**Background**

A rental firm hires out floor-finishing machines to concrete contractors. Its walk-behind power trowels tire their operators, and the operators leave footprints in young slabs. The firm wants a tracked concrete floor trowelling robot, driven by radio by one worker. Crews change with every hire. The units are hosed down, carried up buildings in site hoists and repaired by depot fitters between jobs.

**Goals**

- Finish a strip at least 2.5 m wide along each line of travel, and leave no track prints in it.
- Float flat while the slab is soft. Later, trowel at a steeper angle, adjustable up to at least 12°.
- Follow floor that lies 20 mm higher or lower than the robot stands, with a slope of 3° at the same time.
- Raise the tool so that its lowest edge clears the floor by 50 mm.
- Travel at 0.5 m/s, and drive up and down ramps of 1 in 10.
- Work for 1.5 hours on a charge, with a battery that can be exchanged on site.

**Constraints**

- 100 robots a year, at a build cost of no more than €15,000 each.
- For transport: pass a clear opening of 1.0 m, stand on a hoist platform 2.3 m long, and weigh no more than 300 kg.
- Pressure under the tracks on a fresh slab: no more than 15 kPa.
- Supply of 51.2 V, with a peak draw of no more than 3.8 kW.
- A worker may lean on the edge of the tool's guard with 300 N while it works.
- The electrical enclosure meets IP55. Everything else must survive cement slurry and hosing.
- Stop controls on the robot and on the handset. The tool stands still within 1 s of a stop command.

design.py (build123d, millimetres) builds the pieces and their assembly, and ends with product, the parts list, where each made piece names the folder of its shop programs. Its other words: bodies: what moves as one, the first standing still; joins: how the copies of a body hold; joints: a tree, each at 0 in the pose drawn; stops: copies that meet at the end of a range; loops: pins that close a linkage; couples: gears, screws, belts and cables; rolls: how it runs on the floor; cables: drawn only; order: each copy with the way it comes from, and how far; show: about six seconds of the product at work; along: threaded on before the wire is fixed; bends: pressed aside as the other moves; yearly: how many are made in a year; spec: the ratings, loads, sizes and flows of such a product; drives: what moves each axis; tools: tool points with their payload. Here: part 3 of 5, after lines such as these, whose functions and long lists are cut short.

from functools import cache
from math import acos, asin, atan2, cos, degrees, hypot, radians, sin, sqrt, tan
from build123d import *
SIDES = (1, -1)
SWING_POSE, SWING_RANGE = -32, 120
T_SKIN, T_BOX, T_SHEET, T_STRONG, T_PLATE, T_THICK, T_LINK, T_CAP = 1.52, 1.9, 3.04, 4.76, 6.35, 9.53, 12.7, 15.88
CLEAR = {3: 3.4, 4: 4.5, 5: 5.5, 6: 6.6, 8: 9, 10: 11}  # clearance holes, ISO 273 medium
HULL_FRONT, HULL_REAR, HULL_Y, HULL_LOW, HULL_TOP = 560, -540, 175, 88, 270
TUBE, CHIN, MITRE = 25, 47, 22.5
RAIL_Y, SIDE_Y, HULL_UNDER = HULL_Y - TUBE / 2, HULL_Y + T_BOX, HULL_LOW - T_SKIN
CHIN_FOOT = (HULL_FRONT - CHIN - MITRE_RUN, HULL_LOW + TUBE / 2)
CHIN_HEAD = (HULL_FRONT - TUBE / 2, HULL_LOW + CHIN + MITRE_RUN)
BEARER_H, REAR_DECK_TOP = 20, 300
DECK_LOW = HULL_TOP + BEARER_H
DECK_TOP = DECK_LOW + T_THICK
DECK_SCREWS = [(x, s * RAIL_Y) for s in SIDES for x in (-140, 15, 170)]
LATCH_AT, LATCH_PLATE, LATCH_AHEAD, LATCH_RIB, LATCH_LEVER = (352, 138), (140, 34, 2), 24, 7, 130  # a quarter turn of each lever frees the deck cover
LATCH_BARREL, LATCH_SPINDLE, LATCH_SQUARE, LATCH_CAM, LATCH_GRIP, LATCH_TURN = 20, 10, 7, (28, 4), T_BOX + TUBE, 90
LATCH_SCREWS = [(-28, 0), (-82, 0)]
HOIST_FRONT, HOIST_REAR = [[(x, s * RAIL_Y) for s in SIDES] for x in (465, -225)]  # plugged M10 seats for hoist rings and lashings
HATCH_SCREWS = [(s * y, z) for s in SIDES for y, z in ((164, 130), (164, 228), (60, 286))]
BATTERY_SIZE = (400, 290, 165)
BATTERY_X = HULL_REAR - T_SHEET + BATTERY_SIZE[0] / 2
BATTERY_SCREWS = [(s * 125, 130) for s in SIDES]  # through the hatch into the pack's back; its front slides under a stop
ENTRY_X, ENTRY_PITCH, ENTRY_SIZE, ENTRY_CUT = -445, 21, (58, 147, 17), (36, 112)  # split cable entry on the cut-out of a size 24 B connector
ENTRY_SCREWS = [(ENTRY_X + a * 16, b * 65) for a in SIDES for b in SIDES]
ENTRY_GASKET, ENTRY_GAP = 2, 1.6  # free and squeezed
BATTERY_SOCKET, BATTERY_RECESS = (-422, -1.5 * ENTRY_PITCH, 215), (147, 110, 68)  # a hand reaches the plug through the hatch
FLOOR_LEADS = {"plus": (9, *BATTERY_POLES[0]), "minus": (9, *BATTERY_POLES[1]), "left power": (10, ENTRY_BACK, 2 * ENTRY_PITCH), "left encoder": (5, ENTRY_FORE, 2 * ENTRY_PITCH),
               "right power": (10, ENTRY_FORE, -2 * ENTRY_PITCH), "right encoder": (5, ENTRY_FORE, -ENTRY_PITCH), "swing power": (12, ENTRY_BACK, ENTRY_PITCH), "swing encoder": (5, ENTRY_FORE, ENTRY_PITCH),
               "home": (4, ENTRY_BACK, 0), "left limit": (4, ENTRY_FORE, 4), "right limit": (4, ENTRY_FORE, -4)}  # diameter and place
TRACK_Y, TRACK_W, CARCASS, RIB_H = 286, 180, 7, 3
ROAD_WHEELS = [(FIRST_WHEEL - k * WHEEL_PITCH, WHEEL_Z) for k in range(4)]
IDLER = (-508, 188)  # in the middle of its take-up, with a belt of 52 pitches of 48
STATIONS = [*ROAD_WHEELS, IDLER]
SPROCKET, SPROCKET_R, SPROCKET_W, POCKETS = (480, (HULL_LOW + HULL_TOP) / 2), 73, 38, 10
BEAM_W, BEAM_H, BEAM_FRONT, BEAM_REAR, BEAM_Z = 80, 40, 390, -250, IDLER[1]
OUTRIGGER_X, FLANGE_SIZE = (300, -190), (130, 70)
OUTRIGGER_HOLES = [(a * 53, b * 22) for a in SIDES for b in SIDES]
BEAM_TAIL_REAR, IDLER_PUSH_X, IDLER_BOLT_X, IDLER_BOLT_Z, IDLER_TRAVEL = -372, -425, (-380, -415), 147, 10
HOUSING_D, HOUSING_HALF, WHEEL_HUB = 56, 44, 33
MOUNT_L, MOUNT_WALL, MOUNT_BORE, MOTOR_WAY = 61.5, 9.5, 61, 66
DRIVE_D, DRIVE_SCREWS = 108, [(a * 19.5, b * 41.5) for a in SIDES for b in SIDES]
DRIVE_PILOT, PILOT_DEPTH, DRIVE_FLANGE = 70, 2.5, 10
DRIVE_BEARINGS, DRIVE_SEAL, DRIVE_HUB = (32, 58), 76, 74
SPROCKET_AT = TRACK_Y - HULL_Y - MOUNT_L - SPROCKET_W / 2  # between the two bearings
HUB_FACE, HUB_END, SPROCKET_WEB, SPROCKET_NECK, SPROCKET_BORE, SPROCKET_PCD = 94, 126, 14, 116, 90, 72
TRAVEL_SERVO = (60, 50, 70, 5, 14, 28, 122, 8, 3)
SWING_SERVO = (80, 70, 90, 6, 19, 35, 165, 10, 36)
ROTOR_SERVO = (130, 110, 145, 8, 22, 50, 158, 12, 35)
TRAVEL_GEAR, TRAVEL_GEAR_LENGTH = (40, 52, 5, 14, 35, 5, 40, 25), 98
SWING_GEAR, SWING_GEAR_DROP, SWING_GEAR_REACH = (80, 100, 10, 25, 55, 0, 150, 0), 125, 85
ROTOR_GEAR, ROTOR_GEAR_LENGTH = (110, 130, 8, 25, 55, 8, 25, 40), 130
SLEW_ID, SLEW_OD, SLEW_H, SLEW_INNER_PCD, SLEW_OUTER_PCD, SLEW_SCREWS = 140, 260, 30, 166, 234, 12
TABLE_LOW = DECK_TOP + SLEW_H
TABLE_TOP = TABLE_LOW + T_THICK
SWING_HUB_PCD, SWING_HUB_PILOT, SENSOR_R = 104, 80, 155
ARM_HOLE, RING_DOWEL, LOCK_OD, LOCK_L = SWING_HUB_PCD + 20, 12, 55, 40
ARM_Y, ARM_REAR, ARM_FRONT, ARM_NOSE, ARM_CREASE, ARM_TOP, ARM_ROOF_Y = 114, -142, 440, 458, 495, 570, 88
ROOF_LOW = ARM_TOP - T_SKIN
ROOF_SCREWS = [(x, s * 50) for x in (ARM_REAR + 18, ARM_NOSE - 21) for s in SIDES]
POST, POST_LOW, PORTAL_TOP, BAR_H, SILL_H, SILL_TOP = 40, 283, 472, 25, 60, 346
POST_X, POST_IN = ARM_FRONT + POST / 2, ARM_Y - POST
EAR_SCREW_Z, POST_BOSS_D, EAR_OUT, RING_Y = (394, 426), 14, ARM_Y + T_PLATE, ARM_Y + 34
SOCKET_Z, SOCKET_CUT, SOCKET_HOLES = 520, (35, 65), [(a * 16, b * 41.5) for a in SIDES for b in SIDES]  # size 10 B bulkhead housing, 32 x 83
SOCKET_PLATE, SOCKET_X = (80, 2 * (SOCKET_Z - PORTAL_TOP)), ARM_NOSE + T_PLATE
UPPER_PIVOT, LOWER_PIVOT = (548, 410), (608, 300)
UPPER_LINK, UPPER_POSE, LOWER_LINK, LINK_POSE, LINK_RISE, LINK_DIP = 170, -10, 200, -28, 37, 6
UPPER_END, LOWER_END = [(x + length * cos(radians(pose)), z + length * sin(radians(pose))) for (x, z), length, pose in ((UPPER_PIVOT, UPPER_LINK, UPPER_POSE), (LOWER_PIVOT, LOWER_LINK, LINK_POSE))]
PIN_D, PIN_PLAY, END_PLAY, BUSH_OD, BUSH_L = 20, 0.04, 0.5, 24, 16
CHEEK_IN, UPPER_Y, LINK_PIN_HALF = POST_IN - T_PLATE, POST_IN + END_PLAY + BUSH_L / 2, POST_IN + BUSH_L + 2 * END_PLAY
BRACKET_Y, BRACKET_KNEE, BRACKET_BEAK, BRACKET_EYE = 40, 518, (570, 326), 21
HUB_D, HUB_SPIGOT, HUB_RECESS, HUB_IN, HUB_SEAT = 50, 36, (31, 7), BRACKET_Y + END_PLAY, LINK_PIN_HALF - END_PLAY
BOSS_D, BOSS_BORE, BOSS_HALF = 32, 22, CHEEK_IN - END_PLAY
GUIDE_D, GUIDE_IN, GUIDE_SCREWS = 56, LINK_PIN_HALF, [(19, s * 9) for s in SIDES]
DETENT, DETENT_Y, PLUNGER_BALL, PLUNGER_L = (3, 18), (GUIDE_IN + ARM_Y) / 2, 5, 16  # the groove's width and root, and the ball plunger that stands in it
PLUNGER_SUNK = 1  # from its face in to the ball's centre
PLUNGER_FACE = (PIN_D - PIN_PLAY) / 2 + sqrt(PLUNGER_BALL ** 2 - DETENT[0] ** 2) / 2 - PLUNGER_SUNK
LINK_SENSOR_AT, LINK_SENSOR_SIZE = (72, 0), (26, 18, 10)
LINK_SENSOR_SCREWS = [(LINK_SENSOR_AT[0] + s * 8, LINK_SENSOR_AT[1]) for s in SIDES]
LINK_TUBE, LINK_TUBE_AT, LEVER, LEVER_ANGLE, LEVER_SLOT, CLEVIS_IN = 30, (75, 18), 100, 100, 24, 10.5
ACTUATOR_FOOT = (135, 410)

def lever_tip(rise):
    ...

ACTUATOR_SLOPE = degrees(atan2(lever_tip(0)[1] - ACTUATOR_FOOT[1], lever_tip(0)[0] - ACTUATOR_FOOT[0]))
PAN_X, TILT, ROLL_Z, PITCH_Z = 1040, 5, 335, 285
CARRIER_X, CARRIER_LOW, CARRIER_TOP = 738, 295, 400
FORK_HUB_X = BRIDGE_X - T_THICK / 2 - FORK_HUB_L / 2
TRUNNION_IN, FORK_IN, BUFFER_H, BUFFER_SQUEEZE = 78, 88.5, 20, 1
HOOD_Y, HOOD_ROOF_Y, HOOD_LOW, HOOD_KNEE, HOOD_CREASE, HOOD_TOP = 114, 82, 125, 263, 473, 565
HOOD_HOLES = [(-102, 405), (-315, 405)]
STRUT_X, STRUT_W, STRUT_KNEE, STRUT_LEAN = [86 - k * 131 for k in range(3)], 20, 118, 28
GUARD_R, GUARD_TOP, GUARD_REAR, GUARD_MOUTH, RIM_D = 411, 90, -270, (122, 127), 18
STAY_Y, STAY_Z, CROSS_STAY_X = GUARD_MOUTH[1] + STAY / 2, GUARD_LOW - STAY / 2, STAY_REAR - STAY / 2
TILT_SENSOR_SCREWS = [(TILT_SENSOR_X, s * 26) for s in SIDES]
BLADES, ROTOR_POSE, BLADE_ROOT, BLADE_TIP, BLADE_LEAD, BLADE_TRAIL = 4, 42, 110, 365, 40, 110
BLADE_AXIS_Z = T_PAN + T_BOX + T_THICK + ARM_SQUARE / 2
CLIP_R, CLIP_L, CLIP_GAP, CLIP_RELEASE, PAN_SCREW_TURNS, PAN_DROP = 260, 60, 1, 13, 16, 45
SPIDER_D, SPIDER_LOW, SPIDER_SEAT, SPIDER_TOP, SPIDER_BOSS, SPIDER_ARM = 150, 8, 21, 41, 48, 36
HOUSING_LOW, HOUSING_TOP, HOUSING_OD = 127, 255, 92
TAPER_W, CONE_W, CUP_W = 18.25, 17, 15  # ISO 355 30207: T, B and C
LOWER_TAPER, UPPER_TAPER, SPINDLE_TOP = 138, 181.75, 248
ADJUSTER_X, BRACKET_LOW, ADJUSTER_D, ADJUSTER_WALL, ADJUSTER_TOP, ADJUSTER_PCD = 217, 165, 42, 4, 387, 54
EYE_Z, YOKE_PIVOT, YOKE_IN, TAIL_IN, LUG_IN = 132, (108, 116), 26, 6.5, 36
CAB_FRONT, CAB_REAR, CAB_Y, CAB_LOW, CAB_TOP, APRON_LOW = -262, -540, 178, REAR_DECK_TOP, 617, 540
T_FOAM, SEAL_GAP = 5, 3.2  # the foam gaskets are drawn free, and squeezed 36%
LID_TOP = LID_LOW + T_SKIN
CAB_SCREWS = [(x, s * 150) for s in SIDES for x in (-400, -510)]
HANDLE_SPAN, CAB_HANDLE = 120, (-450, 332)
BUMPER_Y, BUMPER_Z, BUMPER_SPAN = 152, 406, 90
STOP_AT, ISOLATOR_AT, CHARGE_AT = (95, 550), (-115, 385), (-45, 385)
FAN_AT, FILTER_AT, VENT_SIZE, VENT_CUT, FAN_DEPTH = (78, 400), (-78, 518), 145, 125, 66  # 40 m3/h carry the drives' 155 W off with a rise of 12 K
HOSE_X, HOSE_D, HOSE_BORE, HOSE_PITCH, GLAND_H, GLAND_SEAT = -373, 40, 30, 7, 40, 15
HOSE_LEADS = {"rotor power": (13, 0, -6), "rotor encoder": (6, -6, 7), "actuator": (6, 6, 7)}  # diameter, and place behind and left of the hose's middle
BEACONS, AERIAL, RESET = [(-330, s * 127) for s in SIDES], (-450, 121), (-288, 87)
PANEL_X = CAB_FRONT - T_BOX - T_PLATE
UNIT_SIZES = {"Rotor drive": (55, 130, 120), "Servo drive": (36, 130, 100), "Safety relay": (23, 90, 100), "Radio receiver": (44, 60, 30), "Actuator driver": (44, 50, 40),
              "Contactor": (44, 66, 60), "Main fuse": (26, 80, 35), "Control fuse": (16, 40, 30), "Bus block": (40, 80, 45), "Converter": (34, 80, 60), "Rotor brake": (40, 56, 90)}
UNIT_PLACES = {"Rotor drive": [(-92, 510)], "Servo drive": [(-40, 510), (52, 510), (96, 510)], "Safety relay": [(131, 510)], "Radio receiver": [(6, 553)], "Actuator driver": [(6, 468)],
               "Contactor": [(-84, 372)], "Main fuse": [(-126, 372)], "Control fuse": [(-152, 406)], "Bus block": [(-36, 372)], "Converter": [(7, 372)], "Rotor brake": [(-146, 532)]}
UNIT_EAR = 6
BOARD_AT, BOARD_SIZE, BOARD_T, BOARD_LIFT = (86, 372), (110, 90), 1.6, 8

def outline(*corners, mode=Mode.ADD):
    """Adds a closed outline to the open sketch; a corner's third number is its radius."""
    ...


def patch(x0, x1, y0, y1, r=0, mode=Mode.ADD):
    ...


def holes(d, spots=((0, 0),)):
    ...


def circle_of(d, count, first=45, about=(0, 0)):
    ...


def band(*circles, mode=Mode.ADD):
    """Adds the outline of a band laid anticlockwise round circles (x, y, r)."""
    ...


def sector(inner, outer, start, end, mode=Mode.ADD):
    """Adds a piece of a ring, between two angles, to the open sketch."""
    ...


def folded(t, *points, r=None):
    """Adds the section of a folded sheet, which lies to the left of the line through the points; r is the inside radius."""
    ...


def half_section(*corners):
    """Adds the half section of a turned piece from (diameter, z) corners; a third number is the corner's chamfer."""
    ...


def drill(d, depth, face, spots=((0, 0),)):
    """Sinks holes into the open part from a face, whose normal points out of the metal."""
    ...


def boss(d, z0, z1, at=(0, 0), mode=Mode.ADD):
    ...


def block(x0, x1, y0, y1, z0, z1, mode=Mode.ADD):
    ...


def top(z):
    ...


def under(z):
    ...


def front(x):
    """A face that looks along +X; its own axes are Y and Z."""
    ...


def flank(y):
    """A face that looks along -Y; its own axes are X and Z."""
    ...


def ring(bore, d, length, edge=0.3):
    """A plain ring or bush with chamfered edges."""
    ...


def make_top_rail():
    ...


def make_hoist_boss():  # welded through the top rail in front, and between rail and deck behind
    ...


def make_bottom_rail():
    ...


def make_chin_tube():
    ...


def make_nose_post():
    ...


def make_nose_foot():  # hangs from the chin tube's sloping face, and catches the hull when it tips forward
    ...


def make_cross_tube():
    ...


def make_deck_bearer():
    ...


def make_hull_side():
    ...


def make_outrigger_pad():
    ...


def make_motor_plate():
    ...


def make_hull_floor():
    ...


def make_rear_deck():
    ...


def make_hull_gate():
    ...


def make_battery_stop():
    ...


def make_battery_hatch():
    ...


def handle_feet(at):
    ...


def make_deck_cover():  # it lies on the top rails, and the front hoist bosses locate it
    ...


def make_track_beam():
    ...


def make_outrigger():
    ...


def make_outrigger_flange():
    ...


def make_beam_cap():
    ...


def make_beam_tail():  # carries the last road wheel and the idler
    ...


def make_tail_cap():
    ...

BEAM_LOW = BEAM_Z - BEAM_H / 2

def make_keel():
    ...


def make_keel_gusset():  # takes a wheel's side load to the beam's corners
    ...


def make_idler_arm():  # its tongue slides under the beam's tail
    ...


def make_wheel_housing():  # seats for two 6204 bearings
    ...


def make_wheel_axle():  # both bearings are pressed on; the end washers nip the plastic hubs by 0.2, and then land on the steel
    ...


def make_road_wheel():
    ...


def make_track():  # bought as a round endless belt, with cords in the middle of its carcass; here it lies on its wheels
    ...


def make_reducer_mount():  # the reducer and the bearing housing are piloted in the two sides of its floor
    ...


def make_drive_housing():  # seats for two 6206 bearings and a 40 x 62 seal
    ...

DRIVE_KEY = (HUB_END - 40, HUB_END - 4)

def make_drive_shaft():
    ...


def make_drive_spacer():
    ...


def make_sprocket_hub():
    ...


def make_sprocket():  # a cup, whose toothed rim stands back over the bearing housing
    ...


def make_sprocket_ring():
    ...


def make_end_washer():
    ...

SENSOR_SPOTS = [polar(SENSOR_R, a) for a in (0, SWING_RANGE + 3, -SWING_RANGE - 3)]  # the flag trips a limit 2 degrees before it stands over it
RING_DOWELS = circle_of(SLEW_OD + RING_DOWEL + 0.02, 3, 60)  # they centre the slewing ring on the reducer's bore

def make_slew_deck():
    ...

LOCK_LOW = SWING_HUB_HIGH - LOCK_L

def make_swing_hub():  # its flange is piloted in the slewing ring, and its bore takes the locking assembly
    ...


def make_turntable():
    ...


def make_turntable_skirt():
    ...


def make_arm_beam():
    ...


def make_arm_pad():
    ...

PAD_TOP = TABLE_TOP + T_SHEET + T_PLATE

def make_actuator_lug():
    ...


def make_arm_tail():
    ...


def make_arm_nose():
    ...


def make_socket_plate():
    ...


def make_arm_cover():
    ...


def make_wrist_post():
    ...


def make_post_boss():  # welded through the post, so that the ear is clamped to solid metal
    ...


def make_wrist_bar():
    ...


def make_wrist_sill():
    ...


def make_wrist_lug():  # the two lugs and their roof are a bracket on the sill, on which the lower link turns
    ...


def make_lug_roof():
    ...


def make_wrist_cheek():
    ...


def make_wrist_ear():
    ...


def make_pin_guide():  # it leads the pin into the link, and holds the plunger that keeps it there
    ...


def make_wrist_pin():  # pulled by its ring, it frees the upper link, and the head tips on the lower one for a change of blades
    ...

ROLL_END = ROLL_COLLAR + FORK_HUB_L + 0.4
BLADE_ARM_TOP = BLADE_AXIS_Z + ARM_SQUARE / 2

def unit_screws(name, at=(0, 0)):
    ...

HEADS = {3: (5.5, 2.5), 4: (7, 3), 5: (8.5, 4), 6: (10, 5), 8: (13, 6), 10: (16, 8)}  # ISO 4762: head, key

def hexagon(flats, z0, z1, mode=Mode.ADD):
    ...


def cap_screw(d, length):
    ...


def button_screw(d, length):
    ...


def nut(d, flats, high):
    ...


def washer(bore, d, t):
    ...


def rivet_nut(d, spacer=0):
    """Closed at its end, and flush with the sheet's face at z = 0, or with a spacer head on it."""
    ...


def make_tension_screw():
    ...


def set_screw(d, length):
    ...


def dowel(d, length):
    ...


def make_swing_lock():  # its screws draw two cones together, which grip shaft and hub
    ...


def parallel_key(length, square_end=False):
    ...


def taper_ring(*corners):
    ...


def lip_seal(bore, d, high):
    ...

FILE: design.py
def make_ball_plunger():  # its ball stands 1.5 out of its face
    with BuildPart() as part:
        boss(8, 0, PLUNGER_L)
        with Locations((0, 0, PLUNGER_SUNK)):
            Sphere(PLUNGER_BALL / 2)
        with BuildSketch(top(PLUNGER_L)):
            RegularPolygon(2, 6, major_radius=False)
        extrude(amount=-3, mode=Mode.SUBTRACT)
    return part.part


def make_pull_ring():
    with BuildPart() as part:
        Torus(20, 0.8)
    return part.part


def make_buffer():
    return taper_ring((0, -15), (6, -15, 0.5), (6, 0), (20, 0), (20, BUFFER_H, 1), (0, BUFFER_H))


def make_bumper():
    with BuildPart() as part:
        with BuildSketch():
            Rectangle(42, 130)
        extrude(amount=15)
        fillet(part.edges().filter_by(Axis.Y).group_by(Axis.Z)[-1], 4)
        spots = [(0, s * BUMPER_SPAN / 2) for s in SIDES]
        drill(CLEAR[6], 15, top(15), spots)
        drill(12, 9, top(15), spots)
    return part.part


def make_bow_handle():
    half, high, bend = HANDLE_SPAN / 2, 23, 9
    with BuildPart() as part:
        with BuildLine(Plane.XZ) as bow:
            FilletPolyline((-half, 0), (-half, high), (half, high), (half, 0), radius=bend)
        with BuildSketch():
            with Locations((-half, 0)):
                Circle(4.5)
        sweep(path=bow.line)
        drill(5, 10, under(0), handle_feet((0, 0)))
    return part.part


LATCH_STOP = (7, 15)  # inner radius and half angle of the lug that ends the cam's turn
LATCH_FOOT = 0.2 - LATCH_GRIP - LATCH_CAM[1]


def make_deck_latch():
    length, width, t = LATCH_PLATE
    with BuildPart() as part:
        with BuildSketch():
            patch(LATCH_AHEAD - length, LATCH_AHEAD, -width / 2, width / 2, 3)
        extrude(amount=t)
        with BuildSketch():
            patch(LATCH_SCREWS[1][0] - 10, 12, -11, 11, 4)
        extrude(amount=LATCH_RIB)
        boss(LATCH_BARREL, 0.5 - LATCH_GRIP, 0)
        with BuildSketch(top(0.5 - LATCH_GRIP)):
            sector(LATCH_STOP[0] + 0.3, LATCH_BARREL / 2, -LATCH_STOP[1], LATCH_STOP[1])
        extrude(amount=-LATCH_CAM[1])
        drill(LATCH_SPINDLE + 0.1, LATCH_RIB + LATCH_GRIP, top(LATCH_RIB))
        drill(5, LATCH_RIB, under(0), LATCH_SCREWS)
    return part.part


def make_latch_lever():
    knee, tail = 0.55 * LATCH_LEVER, 9
    with BuildPart() as part:
        with BuildSketch(flank(6)):
            folded(3.5, (-LATCH_LEVER, LATCH_RIB + tail), (-knee, LATCH_RIB + 0.5), (0, LATCH_RIB + 0.5), r=40)
        extrude(amount=12)
        boss(18, LATCH_RIB, LATCH_RIB + 5)
        boss(LATCH_SPINDLE, -LATCH_GRIP, LATCH_RIB)
        block(-LATCH_SQUARE / 2, LATCH_SQUARE / 2, -LATCH_SQUARE / 2, LATCH_SQUARE / 2, LATCH_FOOT, -LATCH_GRIP)
        drill(5, 12, under(LATCH_FOOT))
    return part.part


def make_latch_cam():  # it grips under the top rail, and is turned over for the other side
    reach, t = LATCH_CAM
    with BuildPart() as part:
        with BuildSketch():
            band((0, 0, LATCH_BARREL / 2), (0, reach - 7, 7))
            sector(LATCH_STOP[0], LATCH_BARREL, -LATCH_STOP[1] - LATCH_TURN, LATCH_STOP[1], Mode.SUBTRACT)
            Rectangle(LATCH_SQUARE + 0.1, LATCH_SQUARE + 0.1, mode=Mode.SUBTRACT)
        extrude(amount=t / 2, both=True)
    return part.part


def make_standoff():
    with BuildPart() as part:
        hexagon(5.5, 0, BOARD_LIFT)
        boss(3, -5, 0)
        drill(3, 6, top(BOARD_LIFT))
    return part.part


# Bought drives, at catalogue sizes; their insides are not drawn

SERVO_KEYS = {14: 5, 19: 6, 22: 6}  # DIN 6885


def servo(sizes):
    frame, spigot, pcd, screw, shaft, _, length, flange, cap = sizes
    with BuildPart() as part:
        with BuildSketch():
            RectangleRounded(frame, frame, 4)
            holes(CLEAR[screw], circle_of(pcd, 4))
        extrude(amount=-flange)
        with BuildSketch(top(-flange)):
            RectangleRounded(frame - 1, frame - 1, 4)
            with PolarLocations(pcd / 2 + 10, 4, 45):
                SlotCenterToCenter(20, HEADS[screw][0] + 1.5, mode=Mode.SUBTRACT)
        extrude(amount=flange + cap - length)
        boss(pcd - HEADS[screw][0] - 4, -length, cap - length)  # over the encoder
        boss(spigot, 0, 3)
        block(-frame / 2 - 14, -frame / 2 + 2, -12, 12, cap + 2 - length, cap + 26 - length)  # socket
        drill(shaft + 0.2, length - cap, top(3))
    return part.part


def servo_shaft(sizes):
    d, length = sizes[4:6]
    with BuildPart() as part:
        boss(d, -0.7 * sizes[6], length)
        block(0, d / 2 + 2, -SERVO_KEYS[d] / 2, SERVO_KEYS[d] / 2, 7, length - 2)
    return part.part


def gear_input(motor, reach):
    """The reducer's keyed input hub, in the motor's frame."""
    d, length = motor[4:6]
    with BuildPart() as part:
        boss(d + 10, 4, reach)
        boss(d + 16, reach - 6, reach)
        drill(d, length - 3, under(4))
        block(0, d / 2 + 2.3, -SERVO_KEYS[d] / 2, SERVO_KEYS[d] / 2, 4, length + 1, Mode.SUBTRACT)
    return part.part


def gear_output(gear, motor, depth):
    _, _, _, shaft, length, key, _, key_length = gear
    with BuildPart() as part:
        boss(shaft, -depth, length)
        boss(motor[4] + 16, -depth, 6 - depth)  # planet carrier
        if key:
            with BuildSketch(front(shaft / 2 - 3)):
                with Locations((0, length - 2 - key_length / 2)):
                    SlotOverall(key_length, key, rotation=90)
            extrude(amount=3 + 0.38 * key)
    return part.part


def motor_seat(motor, face, reach, coaxial=True):
    drill(motor[1], 3.2, face)
    drill(motor[4] + 10.4, reach, face)
    drill(motor[4] + 16.4, 12.8 if coaxial else 6.4, face.offset(6.2 - reach))
    drill(motor[3], 2 * motor[3], face, circle_of(motor[2], 4))


def make_travel_gear():
    spigot, pcd, screw, shaft = TRAVEL_GEAR[:4]
    with BuildPart() as part:
        with BuildSketch(top(-TRAVEL_GEAR_LENGTH)):
            RectangleRounded(TRAVEL_SERVO[0], TRAVEL_SERVO[0], 4)
        extrude(amount=TRAVEL_REACH)
        boss(TRAVEL_SERVO[0], TRAVEL_REACH - TRAVEL_GEAR_LENGTH, 0)
        boss(spigot - 0.02, 0, 3)
        motor_seat(TRAVEL_SERVO, under(-TRAVEL_GEAR_LENGTH), TRAVEL_REACH)
        drill(shaft + 0.2, TRAVEL_GEAR_LENGTH, top(3))
        drill(screw, 11, top(0), circle_of(pcd, 4))
    return part.part


def make_swing_gear():
    spigot, pcd, screw, shaft = SWING_GEAR[:4]
    with BuildPart() as part:
        boss(115, 50 - SWING_GEAR_DROP, 0)
        boss(spigot - 0.02, 0, 4)
        block(-50, 50, -50, 50, -50 - SWING_GEAR_DROP, 50 - SWING_GEAR_DROP)
        block(50, SWING_GEAR_REACH, -40, 40, -40 - SWING_GEAR_DROP, 40 - SWING_GEAR_DROP)
        motor_seat(SWING_SERVO, Plane((SWING_GEAR_REACH, 0, -SWING_GEAR_DROP), x_dir=(0, 1, 0), z_dir=(1, 0, 0)), SWING_REACH, False)
        drill(shaft + 0.4, SWING_GEAR_DROP + 28, top(4))
        drill(SWING_SERVO[4] + 16.4, 6.4, top(-SWING_GEAR_DROP - 18.8))
        drill(screw, 18, top(0), circle_of(pcd, 4))
    return part.part


def make_rotor_gear():
    spigot, pcd, screw, shaft = ROTOR_GEAR[:4]
    with BuildPart() as part:
        with BuildSketch():
            RectangleRounded(120, 120, 8)
            holes(screw, circle_of(pcd, 4))
        extrude(amount=-16)
        boss(115, 35 - ROTOR_GEAR_LENGTH, -16)
        with BuildSketch(top(-ROTOR_GEAR_LENGTH)):
            RectangleRounded(ROTOR_SERVO[0], ROTOR_SERVO[0], 6)
        extrude(amount=35)
        boss(spigot - 0.02, 0, 4)
        motor_seat(ROTOR_SERVO, under(-ROTOR_GEAR_LENGTH), ROTOR_REACH)
        drill(shaft + 0.2, ROTOR_GEAR_LENGTH, top(4))
    return part.part


TRAVEL_REACH, SWING_REACH, ROTOR_REACH = TRAVEL_SERVO[5] + 4, SWING_GEAR_REACH - SWING_GEAR[3] / 2 - 1, ROTOR_SERVO[5] + 6
SLEW_RACE, SLEW_BOLT_SEAT = (SLEW_ID + SLEW_OD) / 2, 15.5


def make_slew_outer():
    with BuildPart() as part:
        add(ring(SLEW_RACE + 0.2, SLEW_OD, SLEW_H - 3, 1))
        spots = circle_of(SLEW_OUTER_PCD, SLEW_SCREWS, 15)
        drill(CLEAR[10], SLEW_H, top(SLEW_H), spots)
        drill(17.5, SLEW_H - SLEW_BOLT_SEAT, top(SLEW_H), spots)
    return part.part


def make_slew_inner():
    with BuildPart() as part:
        with BuildSketch(Plane.XZ):
            half_section((SLEW_ID, 3, 1), (SLEW_RACE, 3, 1), (SLEW_RACE, SLEW_H, 1), (SLEW_ID, SLEW_H, 1))
        revolve(axis=Axis.Z)
        drill(10, 20, top(SLEW_H), circle_of(SLEW_INNER_PCD, SLEW_SCREWS, 15))
    return part.part


def actuator_eye(x, towards):
    with BuildSketch(flank(10)) as eye:
        with Locations((x, 0)):
            Circle(10)
        patch(*sorted((x, towards)), -10, 10)
        holes(10, [(x, 0)])
    extrude(eye.sketch, amount=20)


def make_actuator():
    with BuildPart() as part:
        with BuildSketch(front(28)):
            band((0, 0, 23), (0, 43, 23))
        extrude(amount=42)
        with BuildSketch(front(70)):
            Circle(19)
            holes(20.2)
        extrude(amount=275)
        with BuildSketch(front(70)):
            with Locations((0, 43)):
                Circle(21)
        extrude(amount=105)
        actuator_eye(0, 28)
    return part.part


def make_actuator_rod():
    with BuildPart() as part:
        with BuildSketch(front(-18)):
            Circle(9.99)
        extrude(amount=-280)
        actuator_eye(0, -18)
    return part.part


# Bought electrics

def make_battery():
    length, width, high = BATTERY_SIZE
    with BuildPart() as part:
        with BuildSketch():
            RectangleRounded(length, width, 8)
        extrude(amount=high)
        (deep, wide, drop), (x, y, z) = BATTERY_RECESS, BATTERY_SOCKET
        block(-length / 2, deep - length / 2, y - wide / 2, y + wide / 2, high - drop, high, Mode.SUBTRACT)
        block(x - BATTERY_X, deep - length / 2, y - 28, y + 28, z - HULL_LOW - 12.5, z - HULL_LOW + 12.5)  # keyed two-pole socket, 175 A
        block(-length / 2, 40 - length / 2, 35, 135, 85, 130, Mode.SUBTRACT)  # recessed handle
        block(-length / 2, 14 - length / 2, 35, 135, 110, 130)
        drill(8, 14, Plane((-length / 2, 0, -HULL_LOW), x_dir=(0, -1, 0), z_dir=(-1, 0, 0)), BATTERY_SCREWS)
    return part.part


@cache
def panel_unit(name):
    width, high, depth = UNIT_SIZES[name]
    with BuildPart() as part:
        with BuildSketch():
            RectangleRounded(width, high, 2)
        extrude(amount=depth - 8)
        block(-width / 2 + 4, width / 2 - 4, -high / 2 + 4, high / 2 - 4, depth - 8, depth)  # raised front
        block(-8, 8, -high / 2 - 2 * UNIT_EAR, high / 2 + 2 * UNIT_EAR, 0, 3)
        drill(CLEAR[4], 3, top(3), unit_screws(name))
    return part.part


def make_tilt_sensor():
    with BuildPart() as part:
        block(-20, 20, -20, 20, 0, 22)
        block(-8, 8, -32, 32, 0, 3)
        drill(CLEAR[4], 3, top(3), [(0, y) for _, y in TILT_SENSOR_SCREWS])
    return part.part


def make_link_sensor():
    with BuildPart() as part:
        with BuildSketch():
            with Locations(LINK_SENSOR_AT):
                RectangleRounded(*LINK_SENSOR_SIZE[:2], 3)
            holes(CLEAR[4], LINK_SENSOR_SCREWS)
        extrude(amount=-LINK_SENSOR_SIZE[2])
    return part.part


ENTRY_WINDOW, ENTRY_LOW = (2 * ENTRY_PITCH, 5 * ENTRY_PITCH), CAB_LOW + T_BOX + ENTRY_GAP


def entry_border(high):
    with BuildPart() as part:
        with BuildSketch():
            RectangleRounded(*ENTRY_SIZE[:2], 4)
            Rectangle(*ENTRY_WINDOW, mode=Mode.SUBTRACT)
            holes(CLEAR[5], [(x - ENTRY_X, y) for x, y in ENTRY_SCREWS])
        extrude(amount=high)
    return part.part


def make_entry_frame():  # it opens, so that the leads are laid in with their plugs on
    return entry_border(ENTRY_SIZE[2])


def make_entry_gasket():
    return entry_border(ENTRY_GASKET)


def make_cable_grommet():  # ten slit blocks, drawn as one; their holes are a tenth under size, and grip the cables
    with BuildPart() as part:
        with BuildSketch():
            Rectangle(*ENTRY_WINDOW)
            for d, x, y in FLOOR_LEADS.values():
                holes(0.9 * d, [(x - ENTRY_X, y)])
        extrude(amount=ENTRY_SIZE[2])
    return part.part


def make_gland_insert():  # slit to each hole, and drawn free
    with BuildPart() as part:
        with BuildSketch(top(GLAND_SEAT)):
            Circle(HOSE_BORE / 2 + 1.2)
            for d, behind, left in HOSE_LEADS.values():
                holes(0.9 * d, [(-behind, left)])
        extrude(amount=-18)
    return part.part


def vent(depth):
    """A louvred filter on its gasket, which snaps into the door; a fan's case stands depth behind it."""
    half = VENT_CUT / 2 - 0.3
    with BuildPart() as part:
        with BuildSketch():
            RectangleRounded(VENT_SIZE, VENT_SIZE, 6)
        extrude(amount=6)
        block(-half, half, -half, half, -22, 0)
        if depth:
            block(-60, 60, -60, 60, -depth, -22)
            drill(112, 3, under(-depth))
            boss(44, -depth, 3 - depth)
        for k in range(-4, 5):
            block(-56, 56, 13 * k - 4, 13 * k + 4, -4, 6, Mode.SUBTRACT)
        for s in SIDES:  # two catches
            block(*sorted((s * (half - 3), s * (half - 1.5))), -12, 12, -22, -1, Mode.SUBTRACT)
            for y in (-12, 10):
                block(*sorted((s * (half - 3), s * half)), y, y + 2, -22, -1, Mode.SUBTRACT)
            with BuildSketch(flank(10)) as barb:
                outline((s * half, -T_SKIN), (s * (half + 0.8), -T_SKIN), (s * half, -6))
            extrude(barb.sketch, amount=20)
    return part.part


def make_swing_sensor():
    with BuildPart() as part:
        boss(12, -24, 22)
    return part.part


def make_hose_gland():
    bore, barb = HOSE_D + 0.3, GLAND_SEAT + HOSE_PITCH / 2 + 0.3
    with BuildPart() as part:
        with BuildSketch(Plane.XZ):
            half_section((HOSE_BORE, -13), (40, -13, 0.6), (40, 0), (64, 0), (64, 5, 1), (54, 5), (54, GLAND_H - 8), (47, GLAND_H), (bore, GLAND_H), (bore, barb + 2.6), (HOSE_D - 3.7, barb),
                         (bore, barb - 3.2), (bore, GLAND_SEAT), (HOSE_BORE, GLAND_SEAT))
        revolve(axis=Axis.Z)
        with BuildSketch(top(7)):
            RegularPolygon(29.5, 6, major_radius=False)
            holes(50)
        extrude(amount=23)
    return part.part


HOSE_ARCH = Spline((HOSE_X, 0, LID_TOP + GLAND_H), (HOSE_X + 12, -4, LID_TOP + GLAND_H + 37), (-321, 10, 727), (-262, 72, 704), (-214, 81, 685), (-133, 51, 687), (-51, 16, 674),
                   (-9, 0, ARM_TOP + GLAND_H + 32), (0, 0, ARM_TOP + GLAND_H), tangents=((0, 0, 1), (0, 0, -1)), tangent_scalars=(1, 1))
HOSE_TAIL = GLAND_H - GLAND_SEAT - 0.3
HOSE_LENGTH = HOSE_ARCH.length + 2 * HOSE_TAIL


def hose_plane(s):
    """Across the hose, at s from its end in the cabinet's gland."""
    on_arch = min(max(s - HOSE_TAIL, 0), HOSE_ARCH.length)
    way = HOSE_ARCH % (on_arch / HOSE_ARCH.length)
    return Plane(HOSE_ARCH @ (on_arch / HOSE_ARCH.length) + way * (s - HOSE_TAIL - on_arch), x_dir=Vector(0, 1, 0) - way * way.Y, z_dir=way)


def make_hose():
    steps = 2 * round(HOSE_LENGTH / HOSE_PITCH)
    planes = [hose_plane(HOSE_LENGTH * k / steps) for k in range(steps + 1)]
    skin, bore = ([Wire.make_circle(HOSE_D / 2 - wall - 2 * (k % 2), p) for k, p in enumerate(planes)] for wall in (0, 1))
    ends = [Face(skin[k], [bore[k]]) for k in (0, -1)]
    return Solid(Shell([*Shell.make_loft(skin, ruled=True).faces(), *Shell.make_loft(bore, ruled=True).faces(), *ends])).fix()


def make_beacon():
    return taper_ring((0, -14), (22, -14, 0.5), (22, 0), (46, 0), (46, 9), (0, 9))


def make_beacon_lens():
    with BuildPart() as part:
        with BuildSketch(Plane.XZ):
            outline((0, 9), (22.5, 9), (22.5, 35, 21), (0, 35))
        revolve(axis=Axis.Z)
    return part.part


def make_aerial():
    with BuildPart() as part:
        add(taper_ring((0, -12), (12, -12, 0.5), (12, 0), (20, 0), (20, 3, 1), (7, 3), (7, 18), (0, 18)))
        with Locations((0, 0, 28)):
            Sphere(13)
        with Locations(Location((0, -45, 15), (90, 0, 0))):
            Cylinder(1, 90)
    return part.part


def make_reset_button():
    return taper_ring((0, -18), (12, -18, 0.5), (12, 0), (17, 0), (17, 3, 1), (10, 3), (10, 7, 1), (0, 7))


def make_stop_button():
    return taper_ring((0, -42), (20, -42), (20, -14), (22, -14), (22, 0), (30, 0), (30, 10, 1), (20, 10), (20, 18), (40, 18), (40, 30, 5), (0, 30))


def make_isolator():
    with BuildPart() as part:
        add(taper_ring((0, -42), (20, -42), (20, -14), (22, -14), (22, 0), (48, 0), (48, 10, 2), (0, 10)))
        block(-5, 5, -22, 22, 10, 26)
    return part.part


def make_charge_socket():
    return taper_ring((0, -42), (20, -42), (20, -14), (22, -14), (22, 0), (32, 0), (32, 14, 1.5), (0, 14))


SOCKET_H, SOCKET_FLANGE, PLUG_L, PLUG_H, PLUG_GLAND_AT = 28, 4.5, 73, 64, 34


def make_wrist_socket():
    with BuildPart() as part:
        with BuildSketch():
            RectangleRounded(43, 93, 4)
            holes(CLEAR[4], SOCKET_HOLES)
        extrude(amount=SOCKET_FLANGE)
        with BuildSketch():
            RectangleRounded(43, PLUG_L, 4)
        extrude(amount=SOCKET_H)
        block(-16, 16, -29, 29, -14, 0)
        block(-25, 25, -6, 6, 12, SOCKET_H)  # pivots of the latch
    return part.part


def make_wrist_plug():
    with BuildPart() as part:
        with BuildSketch():
            RectangleRounded(43, PLUG_L, 4)
        extrude(amount=PLUG_H)
        fillet(part.edges().group_by(Axis.Z)[-1], 3)
        for s in SIDES:
            block(-10, 10, *sorted((s * PLUG_L / 2, s * (PLUG_L / 2 + 5))), 2, 16)  # latch
    return part.part


def make_plug_gland():
    with BuildPart() as part:
        hexagon(38, 0, 16)
        add(taper_ring((0, 16), (36, 16), (36, 27, 5), (0, 27)))
    return part.part


# Where things stand

def facing(way, x=0, y=0, z=0, x_dir=None):
    return Plane((x, y, z), x_dir=x_dir or ((0, 0, 1) if way[0] else (1, 0, 0)), z_dir=way).location


def outward(s, x, y, z):
    """On side s at the distance y from the middle, with its axis pointing outward."""
    return facing((0, s, 0), x, s * y, z)


def upright(y, x=0, z=0):
    """A plate drawn in side view, with its left face at y."""
    return Pos(x, y, z) * Rot(90, 0, 0)


def pair(inside, t, x=0, z=0):
    return [upright(inside + t, x, z), upright(-inside, x, z)]


def across(x, y=0, z=0):
    """A plate drawn in front view, with its rear face at x."""
    return Pos(x, y, z) * Plane.YZ.location


def rearward(x, y, z):
    return facing((-1, 0, 0), x, y, z, (0, -1, 0))


def on(spots, z=0):
    return [Pos(*p, z) for p in spots]


def link_at(y, pivot, pose=LINK_POSE):
    return ARM * upright(y, *pivot) * Rot(0, 0, pose)


def within(frames, places):
    return [frame * place for frame in (frames if isinstance(frames, list) else [frames]) for place in places]


FLIP, FORWARD = Rot(180, 0, 0), (1, 0, 0)
BODY = Rot(0, 0, -90)
ARM = BODY * Rot(0, 0, SWING_POSE)
HEAD = ARM * Pos(PAN_X, 0, 0)
ROTOR = HEAD * Rot(0, 0, ROTOR_POSE)
TRACKS = [BODY * Pos(0, s * TRACK_Y, 0) for s in SIDES]
AXLES = [BODY * outward(s, x, TRACK_Y, z) for s in SIDES for x, z in STATIONS]
AXLE_ENDS = [axle * turn for axle in AXLES for turn in (FLIP, Pos())]  # the inner end, then the outer one
OUTRIGGERS = [BODY * outward(s, x, SIDE_Y, BEAM_Z) for s in SIDES for x in OUTRIGGER_X]
IDLER_BOLTS = [BODY * outward(s, x, TRACK_Y + T_PLATE / 2 + T_THICK, IDLER_BOLT_Z) for s in SIDES for x in IDLER_BOLT_X]
GUSSETS = [*(across(x - T_SHEET / 2, T_PLATE / 2, BEAM_LOW) for x, _ in ROAD_WHEELS), *(rearward(x + T_SHEET / 2, -T_PLATE / 2, BEAM_LOW) for x, _ in ROAD_WHEELS)]
MOUNTS = [BODY * outward(s, SPROCKET[0], HULL_Y, SPROCKET[1]) for s in SIDES]
DRIVES = [mount * Pos(0, 0, MOUNT_L) for mount in MOUNTS]
TRAVEL_GEARS = [drive * Pos(0, 0, -MOUNT_WALL) for drive in DRIVES]
TRAVEL_MOTORS = [gear * Pos(0, 0, -TRAVEL_GEAR_LENGTH) for gear in TRAVEL_GEARS]
SWING_MOTOR = BODY * facing((-1, 0, 0), SWING_GEAR_REACH, 0, DECK_LOW - SWING_GEAR_DROP, (0, -1, 0))
ROTOR_GEAR_AT = Pos(0, 0, HOUSING_TOP) * FLIP

ROTOR_MOTOR = HEAD * ROTOR_GEAR_AT * Pos(0, 0, -ROTOR_GEAR_LENGTH)
LATCHES = [BODY * Pos(LATCH_AT[0], s * LATCH_AT[1], HULL_TOP + T_BOX) for s in SIDES]
CAB_HANDLES = [BODY * outward(s, CAB_HANDLE[0], CAB_Y, CAB_HANDLE[1]) for s in SIDES]
GLANDS = [BODY * Pos(HOSE_X, 0, LID_TOP), ARM * Pos(0, 0, ARM_TOP)]
DOOR_X = CAB_REAR - SEAL_GAP - T_SKIN
DOOR_FITTINGS = [BODY * rearward(DOOR_X, *p) for p in (STOP_AT, ISOLATOR_AT, CHARGE_AT)]
LID_FITTINGS = [BODY * p for p in on([*BEACONS, AERIAL, RESET], LID_TOP)]
SOCKET = ARM * across(SOCKET_X, 0, SOCKET_Z)
LINK_ENDS = [ARM * outward(s, x, y, z) for (x, z), y in ((LOWER_PIVOT, LINK_PIN_HALF), (UPPER_END, LINK_PIN_HALF), (LOWER_END, POST_IN)) for s in SIDES]
UPPER_AXES, LOWER_AXES, HEEL_AXES = [[ARM * outward(s, x, 0, z) for s in SIDES] for x, z in (UPPER_PIVOT, LOWER_PIVOT, LOWER_END)]
LINK_BUSHES = [*(link_at(s * UPPER_Y, UPPER_PIVOT, UPPER_POSE) * Pos(x, 0, -BUSH_L / 2) for s in SIDES for x in (0, UPPER_LINK)),
               *within(LOWER_AXES, [Pos(0, 0, HUB_IN), Pos(0, 0, HUB_SEAT - BUSH_L)]), *within(HEEL_AXES, [Pos(0, 0, BOSS_HALF - BUSH_L)])]
ACTUATOR = ARM * Pos(ACTUATOR_FOOT[0], 0, ACTUATOR_FOOT[1]) * Rot(0, -ACTUATOR_SLOPE, 0)
CLEVIS_OUT, TAIL_OUT, LUG_OUT = CLEVIS_IN + T_PLATE, TAIL_IN + T_STRONG, LUG_IN + T_PLATE
ACTUATOR_PINS = [ARM * outward(1, x, CLEVIS_OUT, z) for x, z in (ACTUATOR_FOOT, lever_tip(0))]
YOKE_PIN, TAIL_PIN = HEAD * outward(1, YOKE_PIVOT[0], LUG_OUT, YOKE_PIVOT[1]), HEAD * outward(1, ADJUSTER_X, TAIL_OUT, EYE_Z)
ROLL = ARM * facing(FORWARD, CARRIER_X + T_THICK, 0, ROLL_Z)
FORK_HUB = HEAD * facing(FORWARD, FORK_HUB_X, 0, ROLL_Z)
ADJUSTER = HEAD * Pos(ADJUSTER_X, 0, 0)
SPOKES = [ROTOR * Rot(0, 0, k * 360 / BLADES) for k in range(BLADES)]
PAN_SCREW = SPOKES[0] * Pos(CLIP_R + CLIP_L / 2, 0, BLADE_ARM_TOP)
BLADE_AXES = within(SPOKES, [facing(FORWARD, 0, 0, BLADE_AXIS_Z)])
GUARD_FEET = [HEAD * facing((0, -s, 0), x, s * GUARD_MOUTH[1], STAY_Z) for s in SIDES for x in STRUT_X]
HOOD_SEATS = [HEAD * outward(s, x, HOOD_Y, z) for s in SIDES for x, z in HOOD_HOLES]
SENSED_LINK = link_at(UPPER_Y, UPPER_PIVOT, UPPER_POSE) * Pos(0, 0, -T_LINK / 2)
SHAFT_ENDS = [*(d * Pos(0, 0, HUB_END) for d in DRIVES), ROLL * Pos(0, 0, ROLL_END), ROTOR * Pos(0, 0, SPIDER_SEAT) * FLIP]
TAPERS = [Pos(0, 0, LOWER_TAPER), Pos(0, 0, UPPER_TAPER + TAPER_W) * FLIP]


def each(places, piece):
    return [place * piece for place in places]


def units(name):
    return each([BODY * rearward(PANEL_X, *p) for p in UNIT_PLACES[name]], panel_unit(name))


def motor_screws(motors, sizes):
    return each(within(motors, [p * FLIP for p in on(circle_of(sizes[2], 4), -sizes[7])]), cap_screw(sizes[3], {5: 16, 6: 20, 8: 25}[sizes[3]]))


if __name__ == "__main__":
    assembly = Compound(children=[
        BODY * Pos(0, 0, HULL_UNDER) * make_hull_floor(),  # Hull floor-1
        *each([BODY * facing(FORWARD, HULL_REAR, s * RAIL_Y, CHIN_FOOT[1]) for s in SIDES], make_bottom_rail()),  # Bottom rail
        *each([BODY * facing(FORWARD, HULL_REAR, s * RAIL_Y, HULL_TOP - TUBE / 2) for s in SIDES], make_top_rail()),  # Top rail
        *each([BODY * facing((1, 0, 1), CHIN_FOOT[0], s * RAIL_Y, CHIN_FOOT[1], (-1, 0, 1)) for s in SIDES], make_chin_tube()),  # Chin tube
        *each([BODY * Pos(CHIN_HEAD[0], s * RAIL_Y, CHIN_HEAD[1]) for s in SIDES], make_nose_post()),  # Nose post
        *each(within(BODY, pair(RAIL_Y - T_THICK / 2, T_THICK)), make_nose_foot()),  # Nose foot
        *each([BODY * outward(1, CHIN_FOOT[0] - 18, TUBE - HULL_Y, CHIN_FOOT[1]) * Rot(0, 0, 90), BODY * outward(1, CHIN_HEAD[0], TUBE - HULL_Y, HULL_TOP - TUBE / 2)], make_cross_tube()),  # Cross tube
        *each([BODY * Pos(0, s * RAIL_Y, HULL_TOP) for s in SIDES], make_deck_bearer()),  # Deck bearer
        *each(within(BODY, pair(HULL_Y, T_BOX)), make_hull_side()),  # Hull side
        *each([BODY * pair(HULL_Y - T_STRONG, T_STRONG, x, BEAM_Z)[k] for k in range(2) for x in OUTRIGGER_X], make_outrigger_pad()),  # Outrigger pad
        *each(MOUNTS, make_motor_plate()),  # Motor plate
        *each(within(BODY, on(HOIST_FRONT, HULL_TOP - TUBE) + on(HOIST_REAR, HULL_TOP)), make_hoist_boss()),  # Hoist boss
        *each(within(BODY, on(HOIST_FRONT, HULL_TOP + T_BOX) + on(HOIST_REAR, REAR_DECK_TOP)), set_screw(10, 12)),  # Hoist plug
        BODY * Pos(0, 0, REAR_DECK_TOP - T_SHEET) * make_rear_deck(),  # Rear deck-1
        BODY * across(HULL_REAR - T_SHEET) * make_hull_gate(),  # Hull gate-1
        BODY * make_battery_stop(),  # Battery stop-1
        *each([BODY * rearward(HULL_REAR - T_SHEET, *p) for p in HATCH_SCREWS], rivet_nut(5)),  # Hatch nut
        *each(within(BODY, on(CAB_SCREWS, REAR_DECK_TOP)), rivet_nut(6)),  # Cabinet nut
        BODY * across(HULL_REAR - T_SHEET - T_BOX) * make_battery_hatch(),  # Battery hatch-1
        *each([BODY * rearward(HULL_REAR - T_SHEET - T_BOX, *p) for p in HATCH_SCREWS], button_screw(5, 12)),  # Hatch screw
        BODY * Pos(0, 0, HULL_TOP) * make_deck_cover(),  # Deck cover-1
        *each(LATCHES, make_deck_latch()),  # Deck latch
        *each(LATCHES, make_latch_lever()),  # Latch lever
        *each([latch * Pos(0, 0, -LATCH_GRIP - LATCH_CAM[1] / 2) * turn for latch, turn in zip(LATCHES, (Pos(), FLIP))], make_latch_cam()),  # Latch cam
        *each(within(LATCHES, [Pos(0, 0, -LATCH_GRIP - LATCH_CAM[1]) * FLIP]), washer(5.3, 10, 1)),  # Cam washer
        *each(within(LATCHES, [Pos(0, 0, -LATCH_GRIP - LATCH_CAM[1] - 1) * FLIP]), button_screw(5, 10)),  # Cam screw
        *each(within(LATCHES, [p * FLIP for p in on(LATCH_SCREWS, -T_BOX)]), button_screw(5, 8)),  # Latch screw
        BODY * Pos(BATTERY_X, 0, HULL_LOW) * make_battery(),  # Battery-1
        *each([BODY * rearward(HULL_REAR - T_SHEET - T_BOX, *p) for p in BATTERY_SCREWS], button_screw(8, 12)),  # Battery screw

        *each(within(TRACKS, [facing(FORWARD, BEAM_REAR, 0, BEAM_Z)]), make_track_beam()),  # Track beam
        *each(within(TRACKS, [across(BEAM_REAR - T_PLATE, 0, BEAM_Z)]), make_beam_cap()),  # Beam cap
        *each(within(TRACKS, [facing(FORWARD, BEAM_TAIL_REAR, 0, BEAM_Z)]), make_beam_tail()),  # Beam tail
        *each(within(TRACKS, [across(BEAM_TAIL_REAR - T_CAP, 0, BEAM_Z)]), make_tail_cap()),  # Tail cap
        *each(within(TRACKS, [upright(T_PLATE / 2)]), make_keel()),  # Keel
        *each(within(TRACKS, GUSSETS), make_keel_gusset()),  # Keel gusset
        *each(within(BODY, pair(TRACK_Y + T_PLATE / 2, T_THICK, *IDLER)), make_idler_arm()),  # Idler arm
        *each(OUTRIGGERS, make_outrigger_flange()),  # Outrigger flange
        *each(within(OUTRIGGERS, [Pos(0, 0, T_THICK)]), make_outrigger()),  # Outrigger
        *each(within(OUTRIGGERS, [p * FLIP for p in on(OUTRIGGER_HOLES, -T_BOX - T_STRONG)]), cap_screw(10, 20)),  # Outrigger screw
        *each(within(TRACKS, [rearward(IDLER_PUSH_X + 10, 0, BEAM_Z)]), make_tension_screw()),  # Tension screw
        *each(within(TRACKS, [rearward(BEAM_TAIL_REAR - T_CAP, 0, BEAM_Z)]), nut(16, 24, 14.8)),  # Tension nut
        *each(IDLER_BOLTS, washer(10.5, 20, 2)),  # Idler washer
        *each(within(IDLER_BOLTS, [Pos(0, 0, 2)]), cap_screw(10, 30)),  # Idler bolt
        *each(within(IDLER_BOLTS, [Pos(0, 0, -T_THICK - T_PLATE) * FLIP]), nut(10, 17, 8)),  # Idler nut
        *each(AXLES, make_wheel_housing()),  # Wheel housing
        *each(AXLES, make_wheel_axle()),  # Wheel axle
        *each(within(AXLE_ENDS, [Pos(0, 0, HOUSING_HALF - 14)]), washer(20, 28.6, 14)),  # Wheel bearing inner
        *each(within(AXLE_ENDS, [Pos(0, 0, HOUSING_HALF - 14)]), washer(28.8, 47, 14)),  # Wheel bearing outer
        *each(within(AXLE_ENDS, [Pos(0, 0, HOUSING_HALF)]), make_road_wheel()),  # Road wheel
        *each(within(AXLE_ENDS, [Pos(0, 0, HOUSING_HALF + WHEEL_HUB)]), washer(9, 28, 3)),  # Axle washer
        *each(within(AXLE_ENDS, [Pos(0, 0, HOUSING_HALF + WHEEL_HUB + 3)]), button_screw(8, 20)),  # Axle screw
        *each(within(TRACKS, [upright(0)]), make_track()),  # Track

        *each(TRAVEL_MOTORS, servo(TRAVEL_SERVO)),  # Travel servo
        *each(TRAVEL_MOTORS, servo_shaft(TRAVEL_SERVO)),  # Travel servo shaft
        *motor_screws(TRAVEL_MOTORS, TRAVEL_SERVO),  # Travel servo screw
        *each(TRAVEL_GEARS, make_travel_gear()),  # Travel reducer
        *each(TRAVEL_MOTORS, gear_input(TRAVEL_SERVO, TRAVEL_REACH)),  # Travel reducer input
        *each(TRAVEL_GEARS, gear_output(TRAVEL_GEAR, TRAVEL_SERVO, TRAVEL_GEAR_LENGTH - TRAVEL_REACH - 0.4)),  # Travel reducer output
        *each(MOUNTS, make_reducer_mount()),  # Reducer mount
        *each(within(DRIVES, on(circle_of(TRAVEL_GEAR[1], 4), -PILOT_DEPTH)), cap_screw(5, 16)),  # Travel reducer screw
        *each(DRIVES, make_drive_housing()),  # Drive housing
        *each(within(DRIVES, on(DRIVE_SCREWS, DRIVE_FLANGE)), cap_screw(8, 80)),  # Drive housing screw
        *each(DRIVES, make_drive_shaft()),  # Drive shaft
        *each(within(DRIVES, [Pos(0, 0, z) for z in DRIVE_BEARINGS]), washer(30, 40.3, 16)),  # Drive bearing inner
        *each(within(DRIVES, [Pos(0, 0, z) for z in DRIVE_BEARINGS]), washer(40.5, 62, 16)),  # Drive bearing outer
        *each(within(DRIVES, [Pos(0, 0, DRIVE_BEARINGS[0] + 16)]), make_drive_spacer()),  # Drive spacer
        *each(within(DRIVES, [Pos(0, 0, DRIVE_SEAL)]), lip_seal(40, 62, 7)),  # Drive seal
        *each(within(DRIVES, [Pos(0, 0, DRIVE_KEY[0])]), parallel_key(DRIVE_KEY[1] - DRIVE_KEY[0])),  # Drive key
        *each(DRIVES, make_sprocket_hub()),  # Sprocket hub
        *each(within(DRIVES, [Pos(0, 0, SPROCKET_AT)]), make_sprocket()),  # Sprocket
        *each(within(DRIVES, [Pos(0, 0, HUB_FACE + SPROCKET_WEB)]), make_sprocket_ring()),  # Sprocket ring
        *each(within(DRIVES, on(circle_of(SPROCKET_PCD, 6, 30), HUB_FACE + SPROCKET_WEB + T_STRONG)), cap_screw(6, 25)),  # Sprocket screw
        *each(SHAFT_ENDS, make_end_washer()),  # End washer
        *each(within(SHAFT_ENDS, [Pos(0, 0, T_STRONG)]), button_screw(10, 25)),  # End screw

        BODY * Pos(0, 0, DECK_LOW) * make_slew_deck(),  # Slew deck-1
        *each(within(BODY, on(DECK_SCREWS, DECK_TOP)), cap_screw(8, 25)),  # Deck screw
        *each(within(BODY, on(RING_DOWELS, DECK_LOW)), dowel(RING_DOWEL, 20)),  # Ring dowel
        BODY * Pos(0, 0, DECK_TOP) * make_slew_outer(),  # Slewing ring outer-1
        ARM * Pos(0, 0, DECK_TOP) * make_slew_inner(),  # Slewing ring inner-1
        *each(within(BODY, on(circle_of(SLEW_OUTER_PCD, SLEW_SCREWS, 15), DECK_TOP + SLEW_BOLT_SEAT)), cap_screw(10, 25)),  # Ring screw
        BODY * Pos(0, 0, DECK_LOW) * make_swing_gear(),  # Swing reducer-1
        SWING_MOTOR * gear_input(SWING_SERVO, SWING_REACH),  # Swing reducer input-1
        ARM * Pos(0, 0, DECK_LOW) * gear_output(SWING_GEAR, SWING_SERVO, SWING_GEAR_DROP + 25),  # Swing reducer output-1
        *each(within(BODY, on(circle_of(SWING_GEAR[1], 4), DECK_TOP)), cap_screw(10, 25)),  # Swing reducer screw
        SWING_MOTOR * servo(SWING_SERVO),  # Swing servo-1
        SWING_MOTOR * servo_shaft(SWING_SERVO),  # Swing servo shaft-1
        *motor_screws(SWING_MOTOR, SWING_SERVO),  # Swing servo screw
        *each(within(BODY, on(SENSOR_SPOTS, DECK_TOP)), make_swing_sensor()),  # Swing sensor
        *each(within(BODY, on(SENSOR_SPOTS, DECK_TOP)) + within(LID_FITTINGS[2:], [Pos(0, 0, -T_SKIN) * FLIP]), nut(12, 18, 6)),  # Fine nut
        ARM * Pos(0, 0, TABLE_LOW) * make_swing_hub(),  # Swing hub-1
        ARM * Pos(0, 0, TABLE_LOW + LOCK_LOW) * make_swing_lock(),  # Swing lock-1
        ARM * Pos(0, 0, TABLE_LOW) * make_turntable(),  # Turntable-1
        ARM * Pos(0, 0, TABLE_LOW) * make_turntable_skirt(),  # Turntable skirt-1
        *each(within(ARM, on(circle_of(SWING_HUB_PCD, 6, 30), TABLE_TOP)), cap_screw(8, 20)),  # Hub screw
        ARM * Pos(SENSOR_R, 0, TABLE_LOW) * FLIP * cap_screw(6, 8),  # Sensor flag-1

        ARM * make_arm_beam(),  # Arm beam-1
        ARM * Pos(0, 0, PAD_TOP - T_PLATE) * make_arm_pad(),  # Arm pad-1
        *each(within(ARM, on(circle_of(SLEW_INNER_PCD, SLEW_SCREWS, 15), PAD_TOP)), cap_screw(10, 35)),  # Arm screw
        *each(within(ARM, pair(CLEVIS_IN, T_PLATE, *ACTUATOR_FOOT)), make_actuator_lug()),  # Actuator lug
        ARM * make_arm_tail(),  # Arm tail-1
        ARM * make_arm_nose(),  # Arm nose-1
        ARM * make_arm_cover(),  # Arm cover-1
        *each(within(ARM, on(ROOF_SCREWS, ROOF_LOW)), rivet_nut(5)),  # Roof nut
        *each(within(ARM, on(ROOF_SCREWS, ARM_TOP)), button_screw(5, 12)),  # Roof screw
        *each([ARM * Pos(POST_X, s * (ARM_Y - POST / 2), POST_LOW) * Rot(0, 0, s * 90) for s in SIDES], make_wrist_post()),  # Wrist post
        *each([ARM * outward(s, POST_X, POST_IN, z) for s in SIDES for z in EAR_SCREW_Z], make_post_boss()),  # Post boss
        ARM * facing((0, 1, 0), POST_X, POST / 2 - ARM_Y, PORTAL_TOP - BAR_H / 2, (0, 0, 1)) * make_wrist_bar(),  # Wrist bar-1
        ARM * facing((0, 1, 0), POST_X, -POST_IN, SILL_TOP - SILL_H / 2, (0, 0, 1)) * make_wrist_sill(),  # Wrist sill-1
        *each(within(ARM, pair(BRACKET_Y - T_THICK, T_THICK)), make_wrist_lug()),  # Wrist lug
        ARM * make_lug_roof(),  # Lug roof-1
        *each(within(ARM, pair(CHEEK_IN, T_PLATE)), make_wrist_cheek()),  # Wrist cheek
        *each(within(ARM, pair(ARM_Y, T_PLATE, *UPPER_PIVOT)), make_wrist_ear()),  # Wrist ear
        *each([ARM * outward(s, POST_X, EAR_OUT, z) for s in SIDES for z in EAR_SCREW_Z], button_screw(8, 20)),  # Ear screw
        *each(within(UPPER_AXES, [Pos(0, 0, GUIDE_IN)]), make_pin_guide()),  # Pin guide
        *each(within(UPPER_AXES, on(GUIDE_SCREWS, EAR_OUT)), button_screw(5, 16)),  # Pin guide screw
        *each(within(UPPER_AXES, [facing((-1, 0, 0), -PLUNGER_FACE, 0, DETENT_Y)]), make_ball_plunger()),  # Ball plunger
        *each(UPPER_AXES, make_wrist_pin()),  # Wrist pin
        *each([ARM * Pos(UPPER_PIVOT[0], s * RING_Y, UPPER_PIVOT[1]) * Rot(0, 0, s * 140) * upright(0, 18.7) for s in SIDES], make_pull_ring()),  # Pull ring
        ARM * across(ARM_NOSE, 0, SOCKET_Z) * make_socket_plate(),  # Socket plate-1
        SOCKET * make_wrist_socket(),  # Wrist socket-1
